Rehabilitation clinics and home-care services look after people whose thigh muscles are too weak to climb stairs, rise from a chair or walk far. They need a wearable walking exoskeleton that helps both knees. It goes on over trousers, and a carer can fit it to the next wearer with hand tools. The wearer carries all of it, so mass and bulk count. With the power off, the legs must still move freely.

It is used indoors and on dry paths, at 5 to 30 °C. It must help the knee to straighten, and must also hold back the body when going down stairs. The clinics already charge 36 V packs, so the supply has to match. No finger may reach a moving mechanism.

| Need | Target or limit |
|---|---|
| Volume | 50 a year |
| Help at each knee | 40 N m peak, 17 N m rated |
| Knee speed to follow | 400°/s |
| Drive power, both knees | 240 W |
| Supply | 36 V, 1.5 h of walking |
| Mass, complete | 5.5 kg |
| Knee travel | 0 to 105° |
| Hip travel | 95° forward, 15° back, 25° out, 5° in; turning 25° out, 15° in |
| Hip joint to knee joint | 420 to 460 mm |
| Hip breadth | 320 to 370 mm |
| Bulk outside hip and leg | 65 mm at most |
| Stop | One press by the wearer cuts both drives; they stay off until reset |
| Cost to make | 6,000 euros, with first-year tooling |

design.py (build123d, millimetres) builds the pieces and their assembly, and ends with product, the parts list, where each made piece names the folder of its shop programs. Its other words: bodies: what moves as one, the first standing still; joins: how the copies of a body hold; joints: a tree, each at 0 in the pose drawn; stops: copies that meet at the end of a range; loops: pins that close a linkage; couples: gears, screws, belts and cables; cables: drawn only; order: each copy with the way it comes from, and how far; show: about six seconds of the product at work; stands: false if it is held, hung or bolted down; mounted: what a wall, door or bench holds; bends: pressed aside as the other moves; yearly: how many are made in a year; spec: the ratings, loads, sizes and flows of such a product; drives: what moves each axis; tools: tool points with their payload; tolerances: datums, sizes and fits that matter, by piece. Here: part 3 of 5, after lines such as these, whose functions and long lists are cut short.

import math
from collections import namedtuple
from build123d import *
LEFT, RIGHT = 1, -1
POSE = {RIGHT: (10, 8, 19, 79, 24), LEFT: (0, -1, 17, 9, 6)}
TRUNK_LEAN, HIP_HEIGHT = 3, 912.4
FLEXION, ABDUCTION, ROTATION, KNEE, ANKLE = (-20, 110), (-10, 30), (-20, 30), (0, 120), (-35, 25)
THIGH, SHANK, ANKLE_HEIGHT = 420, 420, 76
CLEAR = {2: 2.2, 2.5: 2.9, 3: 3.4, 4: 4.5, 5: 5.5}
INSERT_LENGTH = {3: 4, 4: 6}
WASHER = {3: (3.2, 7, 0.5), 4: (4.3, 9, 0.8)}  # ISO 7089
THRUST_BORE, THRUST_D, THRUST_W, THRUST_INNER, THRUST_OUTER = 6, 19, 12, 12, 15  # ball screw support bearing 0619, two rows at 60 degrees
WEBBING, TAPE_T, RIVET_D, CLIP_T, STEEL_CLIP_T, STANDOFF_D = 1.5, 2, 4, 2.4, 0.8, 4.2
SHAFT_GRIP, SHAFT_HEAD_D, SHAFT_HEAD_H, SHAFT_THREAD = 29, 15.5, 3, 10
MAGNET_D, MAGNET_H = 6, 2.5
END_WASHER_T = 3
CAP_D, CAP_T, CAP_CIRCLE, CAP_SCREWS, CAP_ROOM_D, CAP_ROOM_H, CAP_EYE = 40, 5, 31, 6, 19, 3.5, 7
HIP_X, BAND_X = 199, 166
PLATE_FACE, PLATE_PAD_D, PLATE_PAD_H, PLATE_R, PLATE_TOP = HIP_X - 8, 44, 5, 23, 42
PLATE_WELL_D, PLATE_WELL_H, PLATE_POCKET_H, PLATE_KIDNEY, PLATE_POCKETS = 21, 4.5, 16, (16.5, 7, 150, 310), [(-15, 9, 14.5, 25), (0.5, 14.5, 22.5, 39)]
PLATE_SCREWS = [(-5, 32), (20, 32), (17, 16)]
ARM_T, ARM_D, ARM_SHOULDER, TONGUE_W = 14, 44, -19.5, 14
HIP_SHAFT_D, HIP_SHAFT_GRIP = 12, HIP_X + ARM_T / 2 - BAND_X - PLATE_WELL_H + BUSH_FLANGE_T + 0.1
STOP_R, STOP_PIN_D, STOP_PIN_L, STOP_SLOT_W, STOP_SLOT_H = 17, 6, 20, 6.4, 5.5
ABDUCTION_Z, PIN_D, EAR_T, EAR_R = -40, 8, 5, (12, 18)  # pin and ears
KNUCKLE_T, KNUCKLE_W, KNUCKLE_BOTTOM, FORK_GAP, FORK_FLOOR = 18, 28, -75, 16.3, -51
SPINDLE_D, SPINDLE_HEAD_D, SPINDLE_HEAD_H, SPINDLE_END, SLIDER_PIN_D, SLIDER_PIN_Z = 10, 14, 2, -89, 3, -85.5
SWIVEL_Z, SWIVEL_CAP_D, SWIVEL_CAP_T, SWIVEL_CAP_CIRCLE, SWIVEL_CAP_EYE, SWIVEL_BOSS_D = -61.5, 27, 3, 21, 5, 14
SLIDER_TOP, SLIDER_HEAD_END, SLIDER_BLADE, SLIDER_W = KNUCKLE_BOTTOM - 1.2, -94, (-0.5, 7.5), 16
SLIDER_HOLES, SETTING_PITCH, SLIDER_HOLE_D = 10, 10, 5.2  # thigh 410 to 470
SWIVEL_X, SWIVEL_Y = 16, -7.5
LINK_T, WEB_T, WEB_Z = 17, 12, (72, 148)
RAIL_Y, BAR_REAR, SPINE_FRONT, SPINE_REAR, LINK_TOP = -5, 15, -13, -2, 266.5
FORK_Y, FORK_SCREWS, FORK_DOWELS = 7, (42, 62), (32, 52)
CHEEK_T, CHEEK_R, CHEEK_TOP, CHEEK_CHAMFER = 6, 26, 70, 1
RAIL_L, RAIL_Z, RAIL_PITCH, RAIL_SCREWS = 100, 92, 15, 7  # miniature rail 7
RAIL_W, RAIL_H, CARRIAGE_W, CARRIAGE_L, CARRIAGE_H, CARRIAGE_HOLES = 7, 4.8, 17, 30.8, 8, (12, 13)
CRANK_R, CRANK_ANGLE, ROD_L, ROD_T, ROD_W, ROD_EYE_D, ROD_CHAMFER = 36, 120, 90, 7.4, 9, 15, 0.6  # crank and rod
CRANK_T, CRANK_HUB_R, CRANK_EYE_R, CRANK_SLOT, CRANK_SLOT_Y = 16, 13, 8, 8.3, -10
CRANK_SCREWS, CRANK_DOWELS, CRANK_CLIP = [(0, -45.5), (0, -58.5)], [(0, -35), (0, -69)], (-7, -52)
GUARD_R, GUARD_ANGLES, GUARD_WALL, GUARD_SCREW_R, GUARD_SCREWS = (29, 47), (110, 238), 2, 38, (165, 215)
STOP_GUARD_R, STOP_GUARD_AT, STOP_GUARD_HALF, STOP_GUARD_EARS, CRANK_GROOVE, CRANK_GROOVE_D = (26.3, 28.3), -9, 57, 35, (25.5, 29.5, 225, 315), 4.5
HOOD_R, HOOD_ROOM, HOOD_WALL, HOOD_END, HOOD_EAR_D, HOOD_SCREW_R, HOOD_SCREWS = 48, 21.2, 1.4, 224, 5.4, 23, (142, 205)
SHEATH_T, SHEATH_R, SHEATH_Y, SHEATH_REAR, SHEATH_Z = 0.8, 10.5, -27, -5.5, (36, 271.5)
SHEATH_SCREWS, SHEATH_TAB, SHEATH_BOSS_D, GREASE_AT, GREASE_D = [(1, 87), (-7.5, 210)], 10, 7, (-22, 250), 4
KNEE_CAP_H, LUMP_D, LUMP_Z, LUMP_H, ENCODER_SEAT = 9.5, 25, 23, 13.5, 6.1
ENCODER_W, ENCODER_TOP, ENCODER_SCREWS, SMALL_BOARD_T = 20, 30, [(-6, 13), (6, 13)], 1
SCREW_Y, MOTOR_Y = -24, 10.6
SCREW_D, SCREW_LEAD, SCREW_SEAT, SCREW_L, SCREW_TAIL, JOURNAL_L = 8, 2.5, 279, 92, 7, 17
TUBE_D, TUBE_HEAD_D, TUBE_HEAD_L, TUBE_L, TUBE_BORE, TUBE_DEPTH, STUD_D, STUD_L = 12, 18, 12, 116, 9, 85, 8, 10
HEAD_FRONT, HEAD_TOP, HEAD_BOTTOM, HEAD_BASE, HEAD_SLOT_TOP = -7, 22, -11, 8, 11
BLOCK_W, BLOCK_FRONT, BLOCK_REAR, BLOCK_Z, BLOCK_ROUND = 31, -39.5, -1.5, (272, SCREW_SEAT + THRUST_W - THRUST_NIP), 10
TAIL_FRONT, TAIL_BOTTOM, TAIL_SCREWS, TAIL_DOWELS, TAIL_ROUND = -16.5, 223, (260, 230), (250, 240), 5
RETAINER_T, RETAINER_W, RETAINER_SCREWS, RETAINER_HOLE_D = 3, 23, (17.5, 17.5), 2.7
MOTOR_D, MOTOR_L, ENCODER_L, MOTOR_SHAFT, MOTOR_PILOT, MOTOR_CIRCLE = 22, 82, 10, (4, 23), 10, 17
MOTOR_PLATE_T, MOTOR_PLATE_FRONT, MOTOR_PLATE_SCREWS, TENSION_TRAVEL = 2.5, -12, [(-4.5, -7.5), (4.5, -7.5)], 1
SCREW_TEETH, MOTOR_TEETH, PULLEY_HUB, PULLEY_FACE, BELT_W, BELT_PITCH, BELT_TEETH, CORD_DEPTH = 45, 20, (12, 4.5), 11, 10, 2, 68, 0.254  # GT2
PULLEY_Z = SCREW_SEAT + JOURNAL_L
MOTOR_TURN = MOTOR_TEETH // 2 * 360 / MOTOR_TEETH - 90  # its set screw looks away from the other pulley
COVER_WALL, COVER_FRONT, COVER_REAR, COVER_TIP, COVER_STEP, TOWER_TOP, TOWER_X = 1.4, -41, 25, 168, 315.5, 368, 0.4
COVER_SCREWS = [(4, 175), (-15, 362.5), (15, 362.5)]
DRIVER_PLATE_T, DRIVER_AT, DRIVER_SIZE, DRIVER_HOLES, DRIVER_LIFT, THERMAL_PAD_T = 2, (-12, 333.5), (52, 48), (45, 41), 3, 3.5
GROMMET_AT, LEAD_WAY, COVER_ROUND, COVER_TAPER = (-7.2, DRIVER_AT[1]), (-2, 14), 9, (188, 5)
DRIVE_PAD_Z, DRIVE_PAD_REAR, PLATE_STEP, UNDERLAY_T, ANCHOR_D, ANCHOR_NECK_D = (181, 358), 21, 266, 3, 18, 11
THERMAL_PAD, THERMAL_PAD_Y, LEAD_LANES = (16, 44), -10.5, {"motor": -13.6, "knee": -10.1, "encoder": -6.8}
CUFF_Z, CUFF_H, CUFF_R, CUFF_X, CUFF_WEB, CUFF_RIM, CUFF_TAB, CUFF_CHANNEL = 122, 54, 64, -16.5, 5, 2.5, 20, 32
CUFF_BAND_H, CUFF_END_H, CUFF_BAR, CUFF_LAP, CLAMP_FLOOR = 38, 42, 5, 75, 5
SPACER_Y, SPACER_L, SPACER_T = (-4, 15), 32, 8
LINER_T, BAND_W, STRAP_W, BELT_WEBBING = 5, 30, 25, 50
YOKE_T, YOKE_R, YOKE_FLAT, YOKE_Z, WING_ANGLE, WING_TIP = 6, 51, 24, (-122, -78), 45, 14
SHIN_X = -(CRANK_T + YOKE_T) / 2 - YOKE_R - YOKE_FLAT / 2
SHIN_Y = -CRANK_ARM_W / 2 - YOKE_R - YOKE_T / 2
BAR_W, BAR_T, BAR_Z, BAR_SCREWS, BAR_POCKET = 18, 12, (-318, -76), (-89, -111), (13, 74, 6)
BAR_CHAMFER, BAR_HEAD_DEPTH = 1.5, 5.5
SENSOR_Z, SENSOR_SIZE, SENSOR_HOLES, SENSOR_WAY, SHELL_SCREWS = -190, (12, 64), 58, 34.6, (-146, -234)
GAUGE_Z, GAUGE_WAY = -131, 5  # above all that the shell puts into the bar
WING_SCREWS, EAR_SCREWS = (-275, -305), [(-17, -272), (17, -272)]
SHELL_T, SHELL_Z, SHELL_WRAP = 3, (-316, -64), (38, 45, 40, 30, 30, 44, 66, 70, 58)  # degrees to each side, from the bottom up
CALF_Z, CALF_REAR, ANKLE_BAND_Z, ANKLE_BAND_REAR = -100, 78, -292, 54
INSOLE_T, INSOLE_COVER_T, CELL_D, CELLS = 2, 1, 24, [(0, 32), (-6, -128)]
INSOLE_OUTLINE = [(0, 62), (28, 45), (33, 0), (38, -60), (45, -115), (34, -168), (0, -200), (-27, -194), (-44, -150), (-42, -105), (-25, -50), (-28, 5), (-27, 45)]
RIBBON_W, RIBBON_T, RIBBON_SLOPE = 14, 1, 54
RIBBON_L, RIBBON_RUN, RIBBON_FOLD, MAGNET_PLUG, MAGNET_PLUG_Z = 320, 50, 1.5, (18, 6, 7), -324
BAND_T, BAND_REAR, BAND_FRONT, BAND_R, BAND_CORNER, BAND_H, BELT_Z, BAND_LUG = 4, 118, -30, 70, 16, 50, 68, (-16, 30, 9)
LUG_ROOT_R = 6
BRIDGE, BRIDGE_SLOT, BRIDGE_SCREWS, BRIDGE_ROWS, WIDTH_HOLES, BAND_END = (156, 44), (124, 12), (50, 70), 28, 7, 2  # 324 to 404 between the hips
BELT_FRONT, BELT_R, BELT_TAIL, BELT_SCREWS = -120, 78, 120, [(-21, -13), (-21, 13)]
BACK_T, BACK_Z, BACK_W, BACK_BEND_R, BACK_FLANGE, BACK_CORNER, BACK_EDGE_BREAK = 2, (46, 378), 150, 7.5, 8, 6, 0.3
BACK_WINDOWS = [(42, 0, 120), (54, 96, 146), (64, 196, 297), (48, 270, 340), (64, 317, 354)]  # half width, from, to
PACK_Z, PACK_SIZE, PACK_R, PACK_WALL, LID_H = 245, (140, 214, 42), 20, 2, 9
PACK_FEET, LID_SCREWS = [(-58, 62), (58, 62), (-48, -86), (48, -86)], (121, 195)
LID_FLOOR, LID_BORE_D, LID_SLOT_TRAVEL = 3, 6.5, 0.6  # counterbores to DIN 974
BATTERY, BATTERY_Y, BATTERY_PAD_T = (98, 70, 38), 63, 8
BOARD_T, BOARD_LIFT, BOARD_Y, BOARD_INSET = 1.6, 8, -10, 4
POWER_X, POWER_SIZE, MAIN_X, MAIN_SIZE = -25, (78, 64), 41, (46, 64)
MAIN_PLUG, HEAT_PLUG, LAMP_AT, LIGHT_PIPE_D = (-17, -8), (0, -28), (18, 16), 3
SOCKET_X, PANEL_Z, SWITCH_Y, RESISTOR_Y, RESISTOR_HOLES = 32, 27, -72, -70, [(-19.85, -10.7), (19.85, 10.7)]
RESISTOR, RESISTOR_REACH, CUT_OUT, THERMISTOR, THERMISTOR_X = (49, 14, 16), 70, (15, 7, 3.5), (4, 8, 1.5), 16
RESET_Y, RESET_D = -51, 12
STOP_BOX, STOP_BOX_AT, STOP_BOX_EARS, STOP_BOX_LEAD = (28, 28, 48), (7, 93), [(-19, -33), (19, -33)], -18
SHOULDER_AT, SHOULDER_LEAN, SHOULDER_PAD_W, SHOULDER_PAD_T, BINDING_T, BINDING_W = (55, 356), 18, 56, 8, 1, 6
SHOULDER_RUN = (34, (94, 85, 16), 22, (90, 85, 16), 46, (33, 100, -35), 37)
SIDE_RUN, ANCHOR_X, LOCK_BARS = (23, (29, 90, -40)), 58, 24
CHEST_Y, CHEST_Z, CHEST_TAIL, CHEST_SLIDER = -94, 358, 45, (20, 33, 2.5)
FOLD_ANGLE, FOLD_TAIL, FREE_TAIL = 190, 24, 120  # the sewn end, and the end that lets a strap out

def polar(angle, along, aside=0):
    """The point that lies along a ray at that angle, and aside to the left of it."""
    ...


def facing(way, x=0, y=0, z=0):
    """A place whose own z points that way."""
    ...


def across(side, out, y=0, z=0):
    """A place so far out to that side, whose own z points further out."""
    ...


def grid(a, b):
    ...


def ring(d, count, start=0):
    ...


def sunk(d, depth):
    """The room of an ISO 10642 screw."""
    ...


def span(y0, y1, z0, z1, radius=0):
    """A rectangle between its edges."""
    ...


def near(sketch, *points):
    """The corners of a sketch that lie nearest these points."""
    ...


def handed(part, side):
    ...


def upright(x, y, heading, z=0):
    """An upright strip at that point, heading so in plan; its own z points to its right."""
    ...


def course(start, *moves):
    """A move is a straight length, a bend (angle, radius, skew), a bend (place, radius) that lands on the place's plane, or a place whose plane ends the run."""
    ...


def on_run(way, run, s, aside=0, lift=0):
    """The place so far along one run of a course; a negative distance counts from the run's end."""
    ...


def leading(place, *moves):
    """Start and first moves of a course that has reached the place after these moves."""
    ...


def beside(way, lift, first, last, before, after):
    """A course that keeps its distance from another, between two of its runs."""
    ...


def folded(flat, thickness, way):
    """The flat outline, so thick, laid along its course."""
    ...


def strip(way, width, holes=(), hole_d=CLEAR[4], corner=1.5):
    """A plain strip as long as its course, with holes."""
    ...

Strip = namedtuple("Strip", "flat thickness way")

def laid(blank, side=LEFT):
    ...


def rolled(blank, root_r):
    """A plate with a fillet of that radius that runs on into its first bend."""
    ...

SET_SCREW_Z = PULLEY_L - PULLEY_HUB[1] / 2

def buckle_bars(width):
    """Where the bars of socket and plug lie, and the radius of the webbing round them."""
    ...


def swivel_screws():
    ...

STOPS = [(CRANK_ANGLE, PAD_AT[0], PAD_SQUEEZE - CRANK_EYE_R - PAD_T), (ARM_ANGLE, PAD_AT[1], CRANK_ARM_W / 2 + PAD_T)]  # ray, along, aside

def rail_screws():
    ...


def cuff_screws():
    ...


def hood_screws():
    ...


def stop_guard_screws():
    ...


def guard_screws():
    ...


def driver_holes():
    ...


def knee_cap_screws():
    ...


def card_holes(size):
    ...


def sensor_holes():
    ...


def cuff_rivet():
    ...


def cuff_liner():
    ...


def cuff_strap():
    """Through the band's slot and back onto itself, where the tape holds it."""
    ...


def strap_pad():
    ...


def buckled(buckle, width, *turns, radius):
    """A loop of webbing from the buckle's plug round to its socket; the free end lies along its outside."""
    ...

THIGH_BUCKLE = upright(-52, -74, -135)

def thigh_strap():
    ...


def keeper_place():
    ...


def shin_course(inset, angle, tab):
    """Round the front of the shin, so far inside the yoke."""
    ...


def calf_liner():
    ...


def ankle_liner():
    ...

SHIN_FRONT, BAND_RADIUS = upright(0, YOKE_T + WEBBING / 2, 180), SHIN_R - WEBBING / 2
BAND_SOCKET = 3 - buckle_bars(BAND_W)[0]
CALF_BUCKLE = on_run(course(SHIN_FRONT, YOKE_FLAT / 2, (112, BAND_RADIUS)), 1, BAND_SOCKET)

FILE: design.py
ANKLE_BUCKLE = on_run(course(SHIN_FRONT, YOKE_FLAT / 2, (48, BAND_RADIUS), 2, (42, 14)), 2, BAND_SOCKET)


def calf_strap():
    outer = upright(YOKE_FLAT / 2 + BAND_RADIUS, 0, -90)
    way = buckled(CALF_BUCKLE, BAND_W, (upright(0, CALF_REAR - SHIN_Y, 0), 26), (outer, 58), (SHIN_FRONT, BAND_RADIUS), radius=BAND_RADIUS)
    return Strip(strip(way, BAND_W), WEBBING, way)


def ankle_strap():
    outer, shell = upright(-ANKLE_BUCKLE.position.X, 0, -90), shin_course(WEBBING / 2, 48, 2).places
    way = buckled(ANKLE_BUCKLE, BAND_W, (upright(0, ANKLE_BAND_REAR - SHIN_Y + 6, 0), 30), (outer, 52), (shell[0], 14), (shell[1], BAND_RADIUS), (shell[2], BAND_RADIUS), radius=14)
    return Strip(strip(way, BAND_W), WEBBING, way)


def insole_outline(cells):
    with BuildSketch() as outline:
        with BuildLine():
            Spline(*INSOLE_OUTLINE, periodic=True)
        make_face()
        if cells:
            with Locations(*CELLS):
                Circle(CELL_D / 2 + 0.3, mode=Mode.SUBTRACT)
            SlotCenterPoint((Vector(CELLS[0]) + CELLS[1]) / 2, CELLS[0], 2.5, mode=Mode.SUBTRACT)
    return outline.sketch


def make_insole():
    with BuildPart() as insole:
        extrude(insole_outline(cells=True), amount=INSOLE_T / 2, both=True)
    return insole.part


def make_insole_cover():
    with BuildPart() as cover:
        extrude(insole_outline(cells=False), amount=INSOLE_COVER_T / 2, both=True)
    return cover.part


def ankle_place(side, handedness=LEFT):
    return Pos(handedness * SHIN_X, 0, -SHANK) * Rot(-POSE[side][4], 0, 0)


def magnet_place(side=LEFT):
    return Pos(side * SHIN_X, SHIN_Y + YOKE_T, MAGNET_PLUG_Z)


def ribbon_course(side, slack):
    """Round the ankle and across its axis into the shoe, where its slack lies folded, and under the insole."""
    start = magnet_place() * upright(3.5, MAGNET_PLUG[1] / 2, 180, -2) * Rot(0, 0, -RIBBON_SLOPE)
    sole = ankle_place(side) * Pos(0, 0, -ANKLE_HEIGHT - RIBBON_T / 2)
    folds = RIBBON_RUN, (-180, RIBBON_FOLD), slack, (180, RIBBON_FOLD, (90 - RIBBON_SLOPE + POSE[side][4]) / 2)
    return course(start, (upright(SHIN_X - 36, 0, 90), 26), *folds, (sole, 8), facing((1, 0, 0), SHIN_X + 4))


def ribbon_way(side):
    """Both leads are as long; the fold takes up what the ankle doesn't need."""
    short, long = (ribbon_course(side, slack).length for slack in (0, 1))
    return ribbon_course(side, (RIBBON_L - short) / (long - short))


def make_insole_lead(side):
    way = ribbon_way(side)
    with BuildPart() as lead:
        add(folded(strip(way, RIBBON_W), RIBBON_T, way))
        split(bisect_by=Plane.XY.offset(MAGNET_PLUG_Z - MAGNET_PLUG[2]), keep=Keep.BOTTOM)  # where it leaves its plug
    return handed(lead.part, side)


# Waist and harness
def bridge_screws():
    return [(side * x, BELT_Z + k * BRIDGE_ROWS / 2) for side in (LEFT, RIGHT) for x in BRIDGE_SCREWS for k in (-1, 1)]


def waist_band_outline():
    with BuildSketch() as outline:
        with Locations((0, BELT_Z)):
            RectangleRounded(*BRIDGE, 6)
            SlotOverall(*BRIDGE_SLOT, mode=Mode.SUBTRACT)
        with Locations(*bridge_screws()):
            Circle(CLEAR[4] / 2, mode=Mode.SUBTRACT)
    return outline.sketch


def make_waist_band():
    """Across the back; the two hip bands are screwed to it and to the back plate at the wearer's width."""
    with BuildPart() as band:
        extrude(waist_band_outline(), amount=BAND_T)
    return band.part


def hip_band():
    """From its front end round to the middle of the back."""
    x, y = BAND_X - BAND_T / 2, BAND_REAR - 1.5 * BAND_T
    corner = BAND_R + BAND_CORNER * math.sqrt(0.5)
    way = course(upright(x, BAND_FRONT, 90), y - corner - BAND_FRONT, (-45, BAND_R), BAND_CORNER, (-45, BAND_R), x - corner - BAND_END)
    with BuildSketch() as flat:
        add(span(0, way.length, BELT_Z - BAND_H / 2, BELT_Z + BAND_H / 2, 6))
        add(span(*[y - BAND_FRONT for y in BAND_LUG[:2]], BAND_LUG[2], BELT_Z, 6))  # lug for the hip plate
        fillet(near(flat, *[(y - BAND_FRONT, BELT_Z - BAND_H / 2) for y in BAND_LUG[:2]]), LUG_ROOT_R)
    return Strip(flat.sketch, BAND_T, way)


def clip_place():
    """On the outside of the band's corner."""
    return on_run(hip_band().way, 1, BAND_CORNER / 2, BELT_Z + 12, BAND_T / 2)


STOP_BOX_PLACE = Pos(BAND_X, *STOP_BOX_AT)


def band_threads(side):
    """A hip band's M4 holes, each from its outer face; the left one bears the stop box."""
    belt = [across(1, BAND_X, y, BELT_Z + z) for y, z in BELT_SCREWS]
    width = [facing((0, 1, 0), BRIDGE_SCREWS[1] - k * SETTING_PITCH, BAND_REAR - BAND_T, BELT_Z + j * BRIDGE_ROWS / 2) for k in range(WIDTH_HOLES) for j in (-1, 1)]
    box = [STOP_BOX_PLACE * across(1, 0, y, z) for y, z in STOP_BOX_EARS]
    return [*belt, *width, clip_place(), *(box if side == LEFT else [])]


def lug_screws(side=LEFT):
    return [across(-side, BAND_T - BAND_X, y, z) for y, z in PLATE_SCREWS]


def make_hip_band(side):
    with BuildPart() as band:
        add(rolled(hip_band(), LUG_ROOT_R))
        with Locations(*band_threads(side)):
            Hole(2, BAND_T + 0.5)
        with Locations(*lug_screws()):
            add(sunk(4, BAND_T), mode=Mode.SUBTRACT)
    return handed(band.part, side)


def waist_pad():
    """From the end of the belt's webbing to the middle of the back, and down over the lug."""
    band = hip_band().way
    way = beside(band, -(BAND_T + SHOULDER_PAD_T) / 2, 0, 2, band.bends[0].start - (BELT_SCREWS[0][0] + 11 - BAND_FRONT), band.length - band.bends[1].end)
    with BuildSketch() as flat:
        add(span(0, way.length, BELT_Z - BAND_H / 2 - 4, BELT_Z + BAND_H / 2 + 12, 12))
        add(span(0, way.bends[0].start - 0.5, BAND_LUG[2] - 4, BELT_Z, 8))
    return Strip(flat.sketch, SHOULDER_PAD_T, way)


def make_stop_box():
    """x = 0 lies on the hip band, z = 0 is its top."""
    deep, wide, high = STOP_BOX
    with BuildPart() as box:
        with BuildSketch() as plan:
            add(span(0, deep, -wide / 2, wide / 2))
            fillet(plan.vertices().group_by(Axis.X)[-1], 6)
        extrude(amount=-high)
        with BuildSketch(Plane.YZ):  # ears
            SlotCenterPoint((0, STOP_BOX_EARS[0][1]), STOP_BOX_EARS[0], 10)
        extrude(amount=CLIP_T)
        with BuildSketch(Plane.XY.offset(-PACK_WALL)) as room:
            add(span(0, deep - COVER_WALL, COVER_WALL - wide / 2, wide / 2 - COVER_WALL))
            fillet(room.vertices().group_by(Axis.X)[-1], 6 - COVER_WALL)
        extrude(amount=PACK_WALL + COVER_WALL - high, mode=Mode.SUBTRACT)
        with Locations((deep / 2, 0)):
            Hole(8.1, PACK_WALL)
        with Locations(facing((0, 1, 0), deep / 2, wide / 2, STOP_BOX_LEAD)):
            Hole(4, PACK_WALL)
        with Locations(*[across(1, 0, y, z) for y, z in STOP_BOX_EARS]):
            Hole(CLEAR[4] / 2)
    return box.part


BELT_BUCKLE = upright(4, BELT_FRONT, 0, BELT_Z) * Rot(0, 180, 0)  # its z points inward; the plug is on the wearer's right


def belt_half(side):
    socket, plug, fold = buckle_bars(BELT_WEBBING)
    start = upright(side * (BAND_X - BAND_T - WEBBING / 2), BELT_SCREWS[0][0] + 10, -90, BELT_Z) * Rot(90 - 90 * side, 0, 0)
    front, bar = facing((0, 1, 0), 0, BELT_FRONT), BELT_BUCKLE.position.X - (socket if side == LEFT else plug)
    end = ((-FOLD_ANGLE, fold), FOLD_TAIL + 10) if side == LEFT else ((-180, fold), 52, (-180, 2.5, -45), BELT_TAIL)  # the free end is turned down
    way = course(start, (front, BELT_R), facing((1, 0, 0), bar), *end)
    return Strip(strip(way, BELT_WEBBING, [(10, z) for _, z in BELT_SCREWS]), WEBBING, way)


ON_BACK = facing((0, -1, 0), 0, BAND_REAR - WEBBING / 2)
LOCK_FOLD = buckle_bars(STRAP_W)[2]


def shoulder_strap():
    way = course(ON_BACK * Pos(*SHOULDER_AT) * Rot(0, 0, 90 - SHOULDER_LEAN), *SHOULDER_RUN, (-FOLD_ANGLE, LOCK_FOLD), FOLD_TAIL)
    return Strip(strip(way, STRAP_W, [(10, 0)], RIVET_D + 0.2), WEBBING, way)


def pad_blank(lift, thickness):
    way = beside(shoulder_strap().way, lift + thickness / 2, 0, 3, 14, 62)
    with BuildSketch() as flat:
        half, taper = SHOULDER_PAD_W / 2, way.length - 40
        Polygon((0, -half), (taper, -half), (way.length, -0.6 * half), (way.length, 0.6 * half), (taper, half), (0, half), align=None)
        fillet(flat.vertices(), 4)
    return Strip(flat.sketch, thickness, way)


def shoulder_pad():
    return pad_blank(WEBBING / 2 + BINDING_T, SHOULDER_PAD_T)


def pad_binding():
    """Round the edge of the shoulder pad, on its outer face; its ends meet under the strap"""
    flat, thickness, way = pad_blank(WEBBING / 2, BINDING_T)
    seam = span(way.length - 2 * BINDING_W, way.length + 1, -BINDING_T / 2, BINDING_T / 2)
    return Strip(flat - offset(flat, -BINDING_W, kind=Kind.INTERSECTION) - seam, thickness, way)


def lock_place():
    return on_run(shoulder_strap().way, 3, SHOULDER_RUN[-1] + LOCK_BARS / 2, lift=-LOCK_FOLD)


def side_strap():
    way = course(*leading(lock_place() * Pos(LOCK_BARS / 2, 0, LOCK_FOLD), FREE_TAIL, (-180, LOCK_FOLD)), *SIDE_RUN, (ON_BACK, 50), facing((1, 0, 0), ANCHOR_X))
    return Strip(strip(way, STRAP_W, [(way.length - 9, 0)], RIVET_D + 0.2), WEBBING, way)


def harness_rivets():
    """On the left straps' inner faces."""
    return [on_run(shoulder_strap().way, 0, 10, lift=WEBBING / 2), on_run(side_strap().way, -1, -9, lift=WEBBING / 2)]


def chest_end():
    """Where the chest strap lies on the left shoulder strap."""
    return on_run(shoulder_strap().way, 2, 20, lift=-WEBBING)


def chest_strap(side):
    socket, plug, fold = buckle_bars(STRAP_W)
    shoulder = chest_end()
    start = facing((0, 1, 0), (plug - socket) / 2, CHEST_Y, CHEST_Z) * Rot(0, 0, 180)
    end = (FOLD_TAIL, (-FOLD_ANGLE, fold)) if side == LEFT else (CHEST_TAIL, (-180, 2.5, 45), 40, (-180, fold))  # the free end is turned down
    way = course(*leading(start, *end), 14, (15, 90), (shoulder, 60), shoulder * Pos(0, -STRAP_W / 2) * Rot(90, 0, 0))
    return Strip(strip(way, STRAP_W), WEBBING, way)


# Pack: z = 0 lies on the back plate, y is up
def back_plate():
    """A channel, seen from the wearer, with z = 0 on its rear face. Its two flanges run from the waist band to the shoulder straps, and bear 250 N there."""
    flange = BACK_FLANGE, (-90, BACK_BEND_R)
    way = course(*leading(Pos(-BACK_W / 2, 0, BACK_T / 2), *flange), BACK_W, *flange[::-1])
    rivets = [(k * r.position.X, r.position.Z) for r in harness_rivets() for k in (1, -1)]
    with BuildSketch() as flat:
        add(span(-way.length / 2, way.length / 2, *BACK_Z, BACK_CORNER))
        for half, z0, z1 in BACK_WINDOWS:
            add(span(-half, half, z0, z1, 12), mode=Mode.SUBTRACT)
        for d, holes in ((CLEAR[4], [(x, PACK_Z + y) for x, y in PACK_FEET]), (RIVET_D + 0.2, rivets)):
            with Locations(*holes):
                Circle(d / 2, mode=Mode.SUBTRACT)
    return Strip(Pos(way.length / 2) * flat.sketch, BACK_T, way)


def resistor_nuts():
    return [(-x, PACK_Z + RESISTOR_Y + y) for x, y in RESISTOR_HOLES]


def make_back_plate():
    with BuildPart() as plate:
        add(folded(*back_plate()))
        with Locations(*resistor_nuts()):
            Hole(STANDOFF_D / 2)
        with Locations(*bridge_screws()):
            Hole(CLEAR[4] / 2)
    return plate.part


def back_pad_outline():
    with BuildSketch() as outline:
        add(span(-BACK_W / 2 + 2, BACK_W / 2 - 2, PACK_Z - 100, PACK_Z + 98, 22))
        with Locations(*[(x, PACK_Z + y) for x, y in PACK_FEET]):
            Circle(4.5, mode=Mode.SUBTRACT)
    return outline.sketch


def make_back_pad():
    with BuildPart() as pad:
        extrude(back_pad_outline(), amount=SHOULDER_PAD_T)
    return pad.part


def board_screws():
    return [(x + u, BOARD_Y + v) for x, size in ((POWER_X, POWER_SIZE), (MAIN_X, MAIN_SIZE)) for u, v in card_holes(size)]


def pack_ports():
    """Each on the inner face of the wall, pointing out: the legs' sockets, then the charger's."""
    return [facing((0, -1, 0), x, PACK_WALL - PACK_SIZE[1] / 2, PANEL_Z) for x in (-SOCKET_X, SOCKET_X, 0)]


STOP_PORT, POWER_SWITCH = across(-1, PACK_SIZE[0] / 2 - PACK_WALL, SWITCH_Y, PANEL_Z), across(1, PACK_SIZE[0] / 2, SWITCH_Y, PANEL_Z)
RESET_BUTTON = across(-1, PACK_SIZE[0] / 2, RESET_Y, PANEL_Z)

def make_pack_case():
    wide, long, deep = PACK_SIZE
    with BuildPart() as case:
        with BuildSketch():
            RectangleRounded(wide, long, PACK_R)
        extrude(amount=deep)
        with BuildSketch(Plane.XY.offset(PACK_WALL)) as room:
            RectangleRounded(wide - 2 * PACK_WALL, long - 2 * PACK_WALL, PACK_R - PACK_WALL)
            with Locations(*grid(*LID_SCREWS)):
                Circle(5, mode=Mode.SUBTRACT)
            fillet(room.vertices().filter_by(lambda v: abs(math.dist((abs(v.X), abs(v.Y)), grid(*LID_SCREWS)[-1]) - 5) < 0.01 and abs(v.X) > LID_SCREWS[0] / 2 - 4.9), 1.5)
        extrude(amount=deep, mode=Mode.SUBTRACT)
        with BuildSketch():  # the battery's tray
            with Locations((0, BATTERY_Y)):
                RectangleRounded(BATTERY[0] + 4.6, BATTERY[1] + 4.6, 3)
                Rectangle(BATTERY[0] + 0.6, BATTERY[1] + 0.6, mode=Mode.SUBTRACT)
        extrude(amount=BATTERY[2] / 2 + 4)
        with BuildSketch():
            with Locations(*board_screws()):
                Circle(3.5)
            with Locations(*PACK_FEET):
                Circle(5)
        extrude(amount=BOARD_LIFT)
        for places, d in (([(x, y, deep) for x, y in grid(*LID_SCREWS)], 3), ([(x, y, BOARD_LIFT) for x, y in board_screws()], 3)):
            with Locations(*places):
                Hole((d + 1) / 2, INSERT_LENGTH[d] + 2)
        with Locations(*PACK_FEET):
            Hole(2.5)
        with BuildSketch():  # the resistor lies on the back plate
            with Locations((0, RESISTOR_Y)):
                RectangleRounded(RESISTOR_REACH + 4, 32, 4)
        extrude(amount=PACK_WALL, mode=Mode.SUBTRACT)
        with Locations(*pack_ports(), STOP_PORT):
            Cylinder(8.1, 3 * PACK_WALL, mode=Mode.SUBTRACT)
        with Locations(POWER_SWITCH):
            Box(19.2, 12.9, 3 * PACK_WALL, mode=Mode.SUBTRACT)
        with Locations(RESET_BUTTON):
            Hole(RESET_D / 2 + 0.1, PACK_WALL)
    return case.part


def make_pack_lid():
    wide, long, _ = PACK_SIZE
    with BuildPart() as lid:
        with BuildSketch():
            RectangleRounded(wide, long, PACK_R)
        extrude(amount=LID_H)
        fillet(lid.faces().sort_by(Axis.Z)[-1].edges(), LID_H - 2)
        with BuildPart(mode=Mode.SUBTRACT) as room:
            with BuildSketch():
                RectangleRounded(wide - 2 * PACK_WALL, long - 2 * PACK_WALL, PACK_R - PACK_WALL)
            extrude(amount=LID_H - PACK_WALL)
            fillet(room.faces().sort_by(Axis.Z)[-1].edges(), LID_H - 2 - PACK_WALL)
            with Locations(*grid(*LID_SCREWS)):
                Cylinder(5, 2 * LID_H, mode=Mode.SUBTRACT)
        with Locations(*[(x, y, LID_H) for x, y in grid(*LID_SCREWS)]):
            Hole(LID_BORE_D / 2, LID_H - LID_FLOOR)
        with BuildSketch():  # slots that point to the middle take up the unlike shrinkage of lid and case
            for x, y in grid(*LID_SCREWS):
                with Locations((x, y)):
                    SlotCenterToCenter(LID_SLOT_TRAVEL, CLEAR[3], rotation=math.degrees(math.atan2(y, x)))
        extrude(amount=LID_FLOOR, mode=Mode.SUBTRACT)
        with BuildSketch(Plane.XY.offset(LID_H - PACK_WALL)):  # ribs hold the battery down
            with Locations((0, BATTERY_Y)), GridLocations(0, 20, 1, 3):
                SlotOverall(BATTERY[0] - 10, PACK_WALL)
        extrude(amount=-3)
        with Locations((MAIN_X + LAMP_AT[0], BOARD_Y + LAMP_AT[1], LID_H)):
            Hole(LIGHT_PIPE_D / 2 + 0.1)
        with BuildSketch(Plane.XY.offset(LID_H)):  # vents over the resistor and the power board
            with Locations((0, RESISTOR_Y + 14)), GridLocations(0, 7, 1, 7):
                SlotOverall(70, 2.5)
        extrude(amount=-PACK_WALL, mode=Mode.SUBTRACT)
    return lid.part


def battery_pad_outline():
    return span(-BATTERY[0] / 2 + 10, BATTERY[0] / 2 - 10, -BATTERY[1] / 2 + 6, BATTERY[1] / 2 - 6, 5)


def make_battery_pad():
    with BuildPart() as pad:
        extrude(battery_pad_outline(), amount=BATTERY_PAD_T)  # squeezed to 6 by the lid's ribs
    return pad.part


# Webbing and foam are only cut, flat; their bends are the shape that the wearer gives them
def make_cuff_liner():
    return laid(cuff_liner())


def make_cuff_strap():
    return laid(cuff_strap())


def make_strap_pad():
    return laid(strap_pad())


def make_thigh_strap():
    return laid(thigh_strap())


def make_calf_liner():
    return laid(calf_liner())


def make_ankle_liner():
    return laid(ankle_liner())


def make_calf_strap():
    return laid(calf_strap())


def make_ankle_strap():
    return laid(ankle_strap())


def make_waist_pad(side):
    return laid(waist_pad(), side)


def make_shoulder_strap(side):
    return laid(shoulder_strap(), side)


def make_shoulder_pad(side):
    return laid(shoulder_pad(), side)


def make_pad_binding(side):
    return laid(pad_binding(), side)


def make_side_strap(side):
    return laid(side_strap(), side)


def make_chest_strap(side):
    return laid(chest_strap(side), side)


def make_belt_half(side):
    return laid(belt_half(side))


# Where everything goes. Each function sets its copies in their places and gives the steps that put them there.
COPIES, JOINS, JOINTS, STOPPED, LOOPS, COUPLES, DRIVES, TOOLS, CABLES = {}, [], [], [], [], [], [], [], []
NAME = {LEFT: "left", RIGHT: "right"}
UP, DOWN, FRONT, REAR = (0, 0, 1), (0, 0, -1), (0, -1, 0), (0, 1, 0)
TRUNK = Pos(0, 0, HIP_HEIGHT) * Rot(-TRUNK_LEAN, 0, 0)
PACK = TRUNK * facing(REAR, 0, BAND_REAR + BACK_T, PACK_Z)
Leg = namedtuple("Leg", "hip knuckle swivel thigh shank ram rod shin foot")


def stroke(knee):
    """Height of the crosshead's pin over the knee, and the lean of the rod."""
    y, z = polar(CRANK_ANGLE + knee, CRANK_R)
    lean = math.asin((y - SCREW_Y) / ROD_L)
    return z + ROD_L * math.cos(lean), math.degrees(lean)


def leg_frames(side):
    flexion, abduction, rotation, knee, _ = POSE[side]
    hip = TRUNK * Pos(side * HIP_X) * Rot(-flexion, 0, 0)
    knuckle = hip * Pos(0, 0, ABDUCTION_Z) * Rot(0, -side * abduction, 0) * Pos(0, 0, -ABDUCTION_Z)
    swivel = knuckle * Rot(0, 0, side * rotation)
    thigh = swivel * Pos(-side * SWIVEL_X, -SWIVEL_Y, -THIGH)
    shank, (height, lean) = thigh * Rot(knee, 0, 0), stroke(knee)
    ram = thigh * Pos(0, SCREW_Y, height)
    return Leg(hip, knuckle, swivel, thigh, shank, ram, ram * Rot(lean, 0, 0), shank * Pos(side * SHIN_X, SHIN_Y), shank * ankle_place(side, side))


def point(at, *offset):
    return list((at * Pos(*offset)).position if offset else at.position)


def heading(at, way=UP):
    return list(((at * Pos(*way)).position - at.position).normalized())


def rolled_over(side):
    return Rot(0, 90 - 90 * side, 0)


def turned_round(side):
    return Rot(0, 0, 90 - 90 * side)


def on_side(side, at):
    """A place of the left side, or its mirror image."""
    plane, flip = Plane(at), lambda v: Vector(side * v.X, v.Y, v.Z)
    return Plane(flip(plane.origin), x_dir=flip(plane.x_dir), z_dir=flip(plane.z_dir)).location


def latest(name, back=1):
    return f"{name}-{len(COPIES[name]) + 1 - back}"


def put(name, body, *places, way=UP, travel=40, **joins):
    """Each copy comes in from that way of its own place; joins name the piece that it is pressed, glued or sewn to."""
    steps = []
    for at in places:
        COPIES.setdefault(name, []).append((body, at))
        JOINS.extend([latest(name), latest(other), kind] for kind, others in joins.items() for other in ([others] if isinstance(others, str) else others))
        steps.append({"put": [latest(name)], "from": heading(at, way), "travel": travel} if way else {"put": [latest(name)], "in_place": "threaded"})
    return steps


def together(*steps):
    """The parts of one bought unit."""
    return [{**steps[0][0], "put": [copy for step in steps for copy in step[0]["put"]]}]


def group(name, steps, way, travel):
    return [{"group": name, "steps": steps}, {"put": [f"@{name}"], "from": way, "travel": travel}]


def hinge(name, on, moves, at, axis, limits=None, now=0, **more):
    JOINTS.append({"name": name, "type": "hinge", "on": on, "moves": moves, "at": point(at), "axis": heading(at, axis), **({"range": [end - now for end in limits]} if limits else {}), **more})


def stops(joint, *pairs):
    ends = next(j["range"] for j in JOINTS if j["name"] == joint)
    STOPPED.extend({"joint": joint, "at": end, "between": list(pair)} for end, pair in zip(ends, pairs))


def joint_bearing(housing, outer_body, inner_body, at):
    return together(put("Joint bearing outer ring", outer_body, at, press=housing), put("Joint bearing inner ring", inner_body, at))


def buckle(width, body, at):
    at = at * Pos(0, 0, -buckle_bars(width)[2])
    return together(put(f"Buckle socket {width}", body, at, way=DOWN), put(f"Buckle plug {width}", body, at))


def build_drive(side, leg):
    """Screw, nut and push tube in their block."""
    thigh, ram, screw = (f"{NAME[side]} {link}" for link in ("thigh", "ram", "screw"))
    axis, nut = leg.thigh * Pos(0, SCREW_Y), leg.ram * Pos(0, 0, HEAD_TOP + TUBE_L)
    bearing, top = axis * Pos(0, 0, SCREW_SEAT), axis * Pos(0, 0, SCREW_SEAT + THRUST_W)
    spindle = together(put("Ball screw", screw, bearing * Rot(0, 0, -90)), put("Ball nut", ram, nut))
    tail = axis * Pos(0, 0, SCREW_SEAT - SCREW_L - SCREW_TAIL)
    spindle += put("Steady bush", screw, tail, way=DOWN, press="Ball screw")
    spindle += put("Washer M3", screw, tail * facing(DOWN)) + put("Button screw M3x6", screw, tail * facing(DOWN, z=-WASHER[3][2]))
    spindle += put("Push tube", ram, nut, way=DOWN, travel=100, glue="Ball nut")  # the three threads that carry the screw's torque have threadlocker
    steps = put("Drive block", thigh, leg.thigh)
    # It bears 4.9 kN running and 6.1 kN standing, both ways; the screw puts 1.55 kN on it at the most.
    steps += together(put("Thrust bearing outer ring", thigh, bearing, press="Drive block"), put("Thrust bearing inner ring", screw, bearing))
    steps += group(f"{NAME[side]} ball screw", spindle, heading(axis, DOWN), 110)
    steps += put("Lock nut", screw, top, glue="Ball screw")
    steps += put("Bearing retainer", thigh, top)
    steps += put("Button screw M2.5x8", thigh, *[top * Pos(x, y, RETAINER_T) for x, y in grid(*RETAINER_SCREWS)])
    return steps + put("Crosshead", ram, leg.ram, way=DOWN, glue="Push tube")


def build_motor(side, leg):
    thigh, face = f"{NAME[side]} thigh", leg.thigh * Pos(0, MOTOR_Y, BLOCK_Z[1])
    parts = [put(name, thigh, face) for name in ("Motor case", "Motor winding", "Motor encoder")]
    steps = together(*parts, put("Motor rotor", f"{NAME[side]} rotor", face * Rot(0, 0, MOTOR_TURN)))
    steps += put("Motor plate", thigh, face)
    return steps + put("Cap screw M2x6", thigh, *[face * Pos(x, y, MOTOR_PLATE_T) for x, y in ring(MOTOR_CIRCLE, 3, 90)])


def build_thigh(side, leg):
    """Link, fork, crank and the whole drive."""
    thigh, shank, ram, rod, screw, rotor, knee = (f"{NAME[side]} {link}" for link in ("thigh", "shank", "ram", "rod", "screw", "rotor", "knee"))
    at, out = leg.thigh, (side, 0, 0)
    cheek_face, rail = LINK_T / 2 + CHEEK_T, at * facing(FRONT, 0, RAIL_Y, RAIL_Z)
    steps = put("Thigh link", thigh, at)
    for (angle, along, aside) in STOPS:
        steps += put("Stop pad", thigh, at * facing((0, *polar(angle, 0, -aside)), 0, *polar(angle, along, aside)), glue="Thigh link")
    steps += together(put("Rail", thigh, rail), put("Carriage", ram, rail * Pos(0, stroke(POSE[side][3])[0] - RAIL_Z)))
    for z in rail_screws():  # the carriage is run to the far end of its rail
        shift = RAIL_Z + math.copysign(30, RAIL_Z - z) - stroke(POSE[side][3])[0]
        steps.append({**put("Cap screw M2x6", thigh, rail * Pos(0, z - RAIL_Z, RAIL_H - 2.3))[0], "aside": {latest("Carriage"): [shift * v for v in heading(at)]}})
    steps += put("Dowel 4x28", thigh, *[at * across(side, -14, FORK_Y, z) for z in FORK_DOWELS], press="Thigh link")
    steps += put("Crank", shank, leg.shank * Rot(-KNEE[1], 0, 0), way=out)
    for hand in (-side, side):
        steps += put("Fork cheek", thigh, at * Pos(hand * (LINK_T + CHEEK_T) / 2), way=(hand, 0, 0))
        clip = STEEL_CLIP_T if hand == side else 0
        if clip:
            steps += put("Knee clip", thigh, knee_clip(side, leg))
        steps += put("Button screw M4x12", thigh, *[at * across(hand, cheek_face + under, FORK_Y, z) for z, under in zip(FORK_SCREWS, (0, clip))])
        steps += joint_bearing("Fork cheek", thigh, shank, at * across(hand, LINK_T / 2))
        steps += put("Stop guard", thigh, at * across(hand, cheek_face) * Rot(0, 0, 90 - hand * (90 - STOP_GUARD_AT)), travel=20)
        steps += put("Button screw M2.5x6", thigh, *[at * across(hand, cheek_face + HOOD_WALL, y, z) for y, z in stop_guard_screws()])
    steps += put("Joint shaft", shank, at * across(side, cheek_face), press="Crank")
    steps += put("Encoder magnet", shank, at * across(side, cheek_face + SHAFT_HEAD_H - MAGNET_H), glue="Joint shaft")  # magnetised across its diameter
    steps += put("End washer", shank, at * across(-side, cheek_face + END_WASHER_T))
    steps += put("Sunk screw M4x10", shank, at * across(-side, cheek_face + END_WASHER_T))
    steps += put("Bearing cap", thigh, at * across(-side, cheek_face))
    steps += put("Sunk screw M3x10", thigh, *[at * across(-side, cheek_face + CAP_T, y, z) for y, z in ring(CAP_CIRCLE, CAP_SCREWS)])
    steps += group(f"{NAME[side]} drive", build_drive(side, leg), heading(at, FRONT), 50)
    steps += put("Dowel 4x26", thigh, *[at * across(side, -13, SWIVEL_Y, z) for z in TAIL_DOWELS], press="Thigh link")
    steps += put("Cap screw M2x20", ram, *[leg.ram * facing(FRONT, x, HEAD_FRONT, z) for x, z in grid(*CARRIAGE_HOLES)])
    eyes, with_bearings = [leg.rod * across(side, 0, 0, z) for z in (0, -ROD_L)], put("Knee rod", rod, leg.rod)
    for eye in eyes:
        with_bearings += together(put("Needle bearing cup", rod, eye, press="Knee rod"), put("Needles", rod, eye))
    steps += group(f"{NAME[side]} rod", with_bearings, heading(at, (0, -1, 1)), 40)
    steps[-1]["turn"] = {"at": point(eyes[1]), "axis": heading(at, (1, 0, 0)), "angle": 20}
    steps += put("Rod pin", ram, eyes[0] * Pos(0, 0, -CRANK_T / 2), press="Crosshead")
    steps += put("Rod pin", shank, eyes[1] * Pos(0, 0, -CRANK_T / 2), press="Crank")
    steps += put("Crank guard", shank, leg.shank, way=(0, *polar(sum(GUARD_ANGLES) / 2, 1)))
    steps += put("Sunk screw M3x10", shank, *[leg.shank * hole for hole in guard_screws()])
    steps += put("Sheath", thigh, at, way=FRONT, travel=50)
    steps += put("Button screw M3x6", thigh, *[at * across(hand, SHEATH_R + SHEATH_T, y, z) for hand in (LEFT, RIGHT) for y, z in SHEATH_SCREWS])
    steps += put("Knee hood", thigh, at, way=FRONT, travel=50)
    steps += put("Button screw M2.5x6", thigh, *[at * across(hand, cheek_face + HOOD_WALL, y, z) for hand in (LEFT, RIGHT) for y, z in hood_screws()])
    steps += group(f"{NAME[side]} motor", build_motor(side, leg), heading(at, UP), 110)
    steps += put("Button screw M3x8", thigh, *[at * Pos(x, y, BLOCK_Z[1] + MOTOR_PLATE_T) for x, y in MOTOR_PLATE_SCREWS])
    big, small = (at * Pos(0, y, PULLEY_Z) * Rot(0, 0, turn) for y, turn in ((SCREW_Y, -90), (MOTOR_Y, MOTOR_TURN)))
    grub = facing((1, 0, 0), MOTOR_SHAFT[0] / 2 - 0.5 + 4, 0, SET_SCREW_Z)
    steps += put("Pulley", screw, big) + put("Set screw", screw, big * grub)
    # The belt is hooked round the loose motor pulley, and goes down with it over the screw's pulley, which has no flanges. The motor plate's slots tighten it.
    belt = put("Motor pulley", rotor, small) + put("Timing belt", thigh, big * Pos(0, 0, 1 + PULLEY_FACE / 2), way=None)
    steps += group(f"{NAME[side]} belt", belt, heading(at), 20) + put("Set screw", rotor, small * grub)

    hinge(knee, thigh, shank, leg.shank, (1, 0, 0), KNEE, POSE[side][3])
    stops(knee, (latest("Crank"), latest("Thigh link")), (latest("Crank"), latest("Stop pad")))
    JOINTS.append({"name": ram, "type": "slide", "on": thigh, "moves": ram, "at": point(leg.ram), "axis": heading(at), "range": [stroke(end)[0] - stroke(POSE[side][3])[0] for end in KNEE[::-1]]})
    hinge(rod, ram, rod, leg.rod, (1, 0, 0))
    LOOPS.append({"between": [rod, shank], "at": point(eyes[1]), "axis": heading(at, (1, 0, 0))})
    for body, y in ((screw, SCREW_Y), (rotor, MOTOR_Y)):
        hinge(body, thigh, body, at * Pos(0, y, BLOCK_Z[1]), UP)
    COUPLES.append({"follows": screw, "drive": ram, "ratio": -360 / SCREW_LEAD, "between": [latest("Ball screw"), latest("Ball nut")], "unit": True})
    COUPLES.append({"follows": rotor, "drive": screw, "between": [latest("Motor pulley"), latest("Pulley")], "belt": latest("Timing belt")})
    # 91 : 1 by screw and crank, 45 : 20 by the belt; 0.098 Nm rated and 0.23 Nm peak at the rotor, 85% efficient; 36 V is 17,200 rpm. It can be driven back by the wearer.
    # The belt pulls 15 N rated and 36 N at the peak, with 8 teeth in mesh; it bears 43 N.
    # The figures hold from 45 to 60 degrees of bend; rated and peak fall to 7.6 and 18 Nm with the leg straight, to 9.5 and 22 Nm at 120 degrees
    DRIVES.append({"joint": knee, "by": [latest("Motor winding"), latest("Motor rotor")], "rated": 17, "peak": 40, "speed": 400, "brake": False})
    return steps


def build_covers(side, leg):
    """Driver, covers, knee encoder and thigh cuff."""
    thigh, at, cover = f"{NAME[side]} thigh", leg.thigh, f"Drive cover {NAME[side]}"
    face, back = -BLOCK_W / 2, -BLOCK_W / 2 - DRIVER_PLATE_T
    shell = put(cover, thigh, at)
    shell += put("Insert M3", thigh, *[at * across(-side, -face, y, z) for y, z in COVER_SCREWS], press=cover)
    shell += put("Grommet", thigh, at * facing(REAR, side * GROMMET_AT[0], COVER_REAR, GROMMET_AT[1]), snap=cover)  # bonded to the loom, it takes the loom's pull
    steps = group(f"{NAME[side]} cover", shell, heading(at, (side, 0, 0)), 45)
    driver = put("Driver plate", thigh, at * across(1, min(side * face, side * back)))
    driver += put("Standoff", thigh, *[at * across(side, back, y, z) for y, z in driver_holes()], way=DOWN, press="Driver plate")
    driver += put("Thermal pad", thigh, at * across(side, face, DRIVER_AT[0] + THERMAL_PAD_Y, DRIVER_AT[1]), glue="Driver plate")
    driver += put("Driver board", thigh, at * across(side, face + DRIVER_LIFT, *DRIVER_AT) * turned_round(side))
    driver += put("Button screw M2.5x5", thigh, *[at * across(side, face + DRIVER_LIFT + BOARD_T, y, z) for y, z in driver_holes()])
    steps += group(f"{NAME[side]} driver", driver, heading(at, (-side, 0, 0)), 30)
    steps += put("Button screw M3x6", thigh, *[at * across(-side, -back, y, z) for y, z in COVER_SCREWS])
    steps += put("Button screw M5x16", thigh, at * across(-side, -back, SWIVEL_Y, TAIL_SCREWS[1]))
    for liner in ("Driver liner", "Motor liner"):
        steps += put(liner, thigh, at * across(1, min(side * back, side * (back - UNDERLAY_T))), way=(0, 0, -side), travel=20, glue="Driver plate")
    cap = at * across(side, LINK_T / 2 + CHEEK_T)
    encoder = put("Knee cap", thigh, cap)
    encoder += put("Encoder board", thigh, cap * Pos(0, 0, ENCODER_SEAT) * Rot(0, 180, 0))
    encoder += put("Tapping screw", thigh, *[cap * facing(DOWN, x, y, ENCODER_SEAT - SMALL_BOARD_T) for x, y in ENCODER_SCREWS])
    steps += group(f"{NAME[side]} encoder", encoder, heading(cap), 30)
    steps += put("Cap screw M3x12", thigh, *[cap * Pos(x, y, KNEE_CAP_H - 3) for x, y in knee_cap_screws()])
    band = at * Pos(0, 0, CUFF_Z) * rolled_over(side)
    cuff = put("Cuff band", thigh, band)
    cuff += put("Thigh cuff", thigh, band, way=(0.7, -0.7, 0), glue="Cuff band")
    cuff += put("Cuff spacer", thigh, at * across(1, -side * (WEB_T + SPACER_T) / 2 - SPACER_T / 2, 0, CUFF_Z), way=(0, 0, side), travel=15)
    cuff += put("Cuff strap", thigh, band, way=None)
    cuff += put("Cuff tape", thigh, band, sew="Cuff strap")
    cuff += put("Washer M4", thigh, band * cuff_rivet() * Pos(0, 0, WEBBING))
    cuff += put("Cuff rivet", thigh, band * cuff_rivet() * Pos(0, 0, WEBBING + WASHER[4][2]))
    cuff += put("Cuff liner", thigh, band, way=(-1, 1, 0), travel=20, glue="Cuff band")
    cuff += put("Strap pad", thigh, band, way=(1, -1, 0), travel=20, glue="Cuff strap")
    steps += group(f"{NAME[side]} cuff", cuff, heading(at, (-side, 0, 0)), 30)
    steps += put("Cap screw M4x25", thigh, *[at * across(side, WEB_T / 2, FORK_Y, z) for z in cuff_screws()])
    clamp = at * across(side, WEB_T / 2, FORK_Y, CUFF_Z) * turned_round(side)
    return steps + put("Cuff clamp", thigh, clamp) + put("Cap screw M3x12", thigh, clamp * Pos(0, 0, CLAMP_FLOOR))


def build_shank(side, leg):
    shank, foot, at, bar = f"{NAME[side]} shank", f"{NAME[side]} insole", leg.shank, leg.shin
    steps = put("Dowel 5x16", shank, *[at * across(-side, CRANK_T / 2 + YOKE_T - 16, y, z) for y, z in CRANK_DOWELS], press="Crank")
    steps += put(f"Yoke {NAME[side]}", shank, at, way=(-side, 0, 0))
    steps += put("Sunk screw M5x16", shank, *[at * across(-side, CRANK_T / 2 + YOKE_T, y, z) for y, z in CRANK_SCREWS])
    on_crank, on_yoke, on_shell = lead_clips(side, leg)
    for clip in (on_crank, on_yoke):
        steps += put("Lead clip", shank, clip) + put("Button screw M4x8", shank, clip * Pos(0, 0, CLIP_T))
    front = put("Shin bar", shank, bar)
    front += put("Strain gauge", shank, bar * facing(REAR, z=GAUGE_Z), glue="Shin bar")
    front += put("Shin wing", shank, bar, way=REAR)
    front += put("Sunk screw M4x12", shank, *[bar * facing(REAR, 0, YOKE_T, z) for z in WING_SCREWS])
    front += put("Insole socket", shank, at * magnet_place(side), way=REAR, travel=15, glue="Shin wing")
    steps += group(f"{NAME[side]} shin bar", front, heading(at, FRONT), 30)
    steps += put("Cap screw M5x12", shank, *[bar * facing(FRONT, 0, BAR_HEAD_DEPTH - BAR_T, z) for z in BAR_SCREWS])
    board, shell = bar * facing(FRONT, z=SENSOR_Z), put("Shin shell", shank, bar)
    shell += put("Insert M4", shank, on_shell, press="Shin shell")
    shell += put("Lead clip", shank, on_shell) + put("Button screw M4x8", shank, on_shell * Pos(0, 0, CLIP_T))
    shell += put("Shank board", shank, board)
    shell += put("Tapping screw", shank, *[board * Pos(x, y, SMALL_BOARD_T) for x, y in sensor_holes()])
    steps += group(f"{NAME[side]} shin shell", shell, heading(at, REAR), 30)
    steps += put("Sunk screw M4x16", shank, *[bar * facing(REAR, 0, YOKE_T + WEBBING + SHELL_T, z) for z in SHELL_SCREWS])
    steps += put("Sunk screw M4x10", shank, *[bar * facing(REAR, x, YOKE_T + WEBBING + SHELL_T, z) for x, z in EAR_SCREWS])
    sole = leg.foot * Pos(0, 0, INSOLE_T / 2 - ANKLE_HEIGHT)
    insole = put("Insole", foot, sole * rolled_over(side))
    insole += put("Force cell", foot, *[sole * Pos(side * x, y, -INSOLE_T / 2) for x, y in CELLS])
    insole += put("Insole cover", foot, sole * Pos(0, 0, (INSOLE_T + INSOLE_COVER_T) / 2) * rolled_over(side), way=(0, 0, side), glue=["Insole", "Force cell"])
    JOINS.append([latest("Force cell", 2), latest("Insole cover"), "glue"])
    lead = put("Insole plug", shank, at * magnet_place(side), magnet="Insole socket")  # it pulls off, and the insole stays in the shoe
    lead += put(f"Insole lead {NAME[side]}", shank, at, way=DOWN, travel=10, glue=["Insole plug", "Insole"])
    steps += group(f"{NAME[side]} insole lead", lead, heading(at, DOWN), 10)
    steps += group(f"{NAME[side]} insole", insole, heading(sole), 10)
    for name, z, lock in (("Calf", CALF_Z, CALF_BUCKLE), ("Ankle", ANKLE_BAND_Z, ANKLE_BUCKLE)):
        band = bar * Pos(0, 0, z) * rolled_over(side)
        steps += put(f"{name} liner", shank, band, way=REAR, travel=20, glue="Shin shell")
        steps += put(f"{name} strap", shank, band, way=None, glue="Shin shell")
        steps += buckle(BAND_W, shank, band * lock)
        JOINS.extend([latest(f"{name} strap"), latest(f"Buckle {half} {BAND_W}"), "sew"] for half in ("socket", "plug"))
    hinge(f"{NAME[side]} ankle", shank, foot, leg.foot, (-1, 0, 0), ANKLE, POSE[side][4], flexes=latest(f"Insole lead {NAME[side]}"))
    TOOLS.append({"on": latest("Shin bar"), "at": point(bar, 0, 0, ANKLE_BAND_Z), "payload_kg": 4.5})
    return steps


def build_hip(side, leg):
    """From the plate down to the slider."""
    hip, knuckle, thigh, plate = f"{NAME[side]} hip", f"{NAME[side]} knuckle", f"{NAME[side]} thigh", f"Hip plate {NAME[side]}"
    face = leg.hip * across(side, ARM_T / 2)
    swivel = put("Hip knuckle", knuckle, leg.knuckle)
    swivel += put("Swivel bush", knuckle, leg.knuckle * Pos(0, 0, FORK_FLOOR), leg.knuckle * facing(DOWN, z=KNUCKLE_BOTTOM), press="Hip knuckle")
    swivel += put("Swivel spindle", thigh, leg.swivel, travel=75)
    swivel += put("Length slider", thigh, leg.swivel * turned_round(side), way=DOWN)
    swivel += put("Slider pin", thigh, leg.swivel * across(side, -SLIDER_W / 2, 0, SLIDER_PIN_Z), press="Length slider")
    cap = leg.knuckle * across(side, KNUCKLE_T / 2, 0, SWIVEL_Z)
    swivel += put("Swivel cap", knuckle, cap)
    swivel += put("Button screw M2.5x6", knuckle, *[cap * Pos(x, y, SWIVEL_CAP_T) for x, y in swivel_screws()])
    arm = put("Hip arm", hip, leg.hip * turned_round(side))
    arm += put("Hip bush", hip, *[leg.hip * facing((0, k, 0), 0, k * TONGUE_W / 2, ABDUCTION_Z) for k in (-1, 1)], press="Hip arm")
    arm += put("Flexion pin", hip, face * Pos(0, STOP_R, -STOP_PIN_L), press="Hip arm")
    arm += put("Hip shaft", hip, face, travel=45, press="Hip arm")
    steps = put(plate, "trunk", TRUNK * Pos(side * BAND_X))
    steps += put("Flexion bush", "trunk", TRUNK * across(side, PLATE_FACE), TRUNK * across(-side, -BAND_X - PLATE_WELL_H), press=plate)
    steps += group(f"{NAME[side]} hip arm", arm, heading(face), 30)
    inner_end = face * facing(DOWN, z=-HIP_SHAFT_GRIP - END_WASHER_T)
    steps += put("End washer", hip, inner_end) + put("Sunk screw M4x10", hip, inner_end)
    steps += put("Bearing cap", hip, face)
    steps += put("Sunk screw M3x10", hip, *[face * Pos(x, y, CAP_T) for x, y in ring(CAP_CIRCLE, CAP_SCREWS)])
    steps += group(f"{NAME[side]} swivel", swivel, heading(leg.knuckle, DOWN), 30)
    steps += put("Abduction pin", knuckle, leg.knuckle * facing(REAR, 0, -KNUCKLE_W / 2, ABDUCTION_Z), press="Hip knuckle")
    for name, on, moves, at, way, limits, now, pair in (
            ("flexion", "trunk", hip, leg.hip, (-1, 0, 0), FLEXION, POSE[side][0], ("Flexion pin", plate)),
            ("abduction", hip, knuckle, leg.hip * Pos(0, 0, ABDUCTION_Z), (0, -side, 0), ABDUCTION, POSE[side][1], ("Hip arm", "Hip knuckle")),
            ("rotation", knuckle, thigh, leg.swivel * Pos(0, 0, SWIVEL_Z), (0, 0, side), ROTATION, POSE[side][2], ("Length slider", "Hip knuckle"))):
        hinge(f"{hip} {name}", on, moves, at, way, limits, now, holds_by="load")  # nothing in the product holds it: it swings freely with the wearer's leg
        stops(f"{hip} {name}", *[[latest(piece) for piece in pair]] * 2)
    return steps


def build_leg(side):
    leg, thigh = leg_frames(side), f"{NAME[side]} thigh"
    hip = build_hip(side, leg)
    steps = build_thigh(side, leg) + build_covers(side, leg) + build_shank(side, leg)
    band, under = leg.thigh * Pos(0, 0, TAIL_SCREWS[0]) * rolled_over(side), BLOCK_W / 2 + DRIVER_PLATE_T + UNDERLAY_T
    anchor = leg.thigh * across(-side, under, SWIVEL_Y, TAIL_SCREWS[0])
    steps += put("Thigh strap", thigh, band, way=(-1, 0, 0), travel=20)
    steps += put("Strap keeper", thigh, band * keeper_place(), way=None, sew="Thigh strap")
    steps += put("Strap anchor", thigh, anchor) + put("Sunk screw M5x20", thigh, anchor)
    steps += put("Drive pad", thigh, leg.thigh * across(1, min(-side * under, -side * (under + LINER_T))), way=(0, 0, -side), travel=20, glue=["Driver liner", "Motor liner"])
    steps += buckle(STRAP_W, thigh, band * THIGH_BUCKLE)
    JOINS.extend([latest("Thigh strap"), latest(f"Buckle {half} {STRAP_W}"), "sew"] for half in ("socket", "plug"))
    steps += group(f"{NAME[side]} hip", hip, heading(leg.thigh, (side, 0, 0)), 90)
    steps += put("Button screw M5x22", thigh, *[leg.thigh * across(side, SWIVEL_X + SLIDER_BLADE[1], SWIVEL_Y, z) for z in TAIL_SCREWS])
    wire_leg(side, leg)
    screws = put("Sunk screw M4x12", "trunk", *[TRUNK * at for at in lug_screws(side)])
    return group(f"{NAME[side]} leg", steps, heading(TRUNK, (side, 0, 0)), 10) + screws


def build_pack():
    steps = put("Pack case", "trunk", PACK)
    steps += put("Insert M4", "trunk", *[PACK * facing(DOWN, x, y) for x, y in PACK_FEET], press="Pack case")
    steps += put("Insert M3", "trunk", *[PACK * Pos(x, y, BOARD_LIFT) for x, y in board_screws()], *[PACK * Pos(x, y, PACK_SIZE[2]) for x, y in grid(*LID_SCREWS)], press="Pack case")
    for name, port in zip(("Leg socket", "Leg socket", "Charger socket", "Stop socket"), (*pack_ports(), STOP_PORT)):
        steps += put(name, "trunk", PACK * port, way=DOWN, travel=16) + put("Socket nut", "trunk", PACK * port * Pos(0, 0, PACK_WALL))
    steps += put("Power switch", "trunk", PACK * POWER_SWITCH, snap="Pack case")
    steps += together(put("Reset button body", "trunk", PACK * RESET_BUTTON), put("Reset button cap", "trunk", PACK * RESET_BUTTON))
    steps += put("Reset button nut", "trunk", PACK * RESET_BUTTON * facing(DOWN, z=-PACK_WALL), travel=16)
    steps += put("Power board", "trunk", PACK * Pos(POWER_X, BOARD_Y, BOARD_LIFT)) + put("Main board", "trunk", PACK * Pos(MAIN_X, BOARD_Y, BOARD_LIFT))
    return steps + put("Button screw M3x6", "trunk", *[PACK * Pos(x, y, BOARD_LIFT + BOARD_T) for x, y in board_screws()])
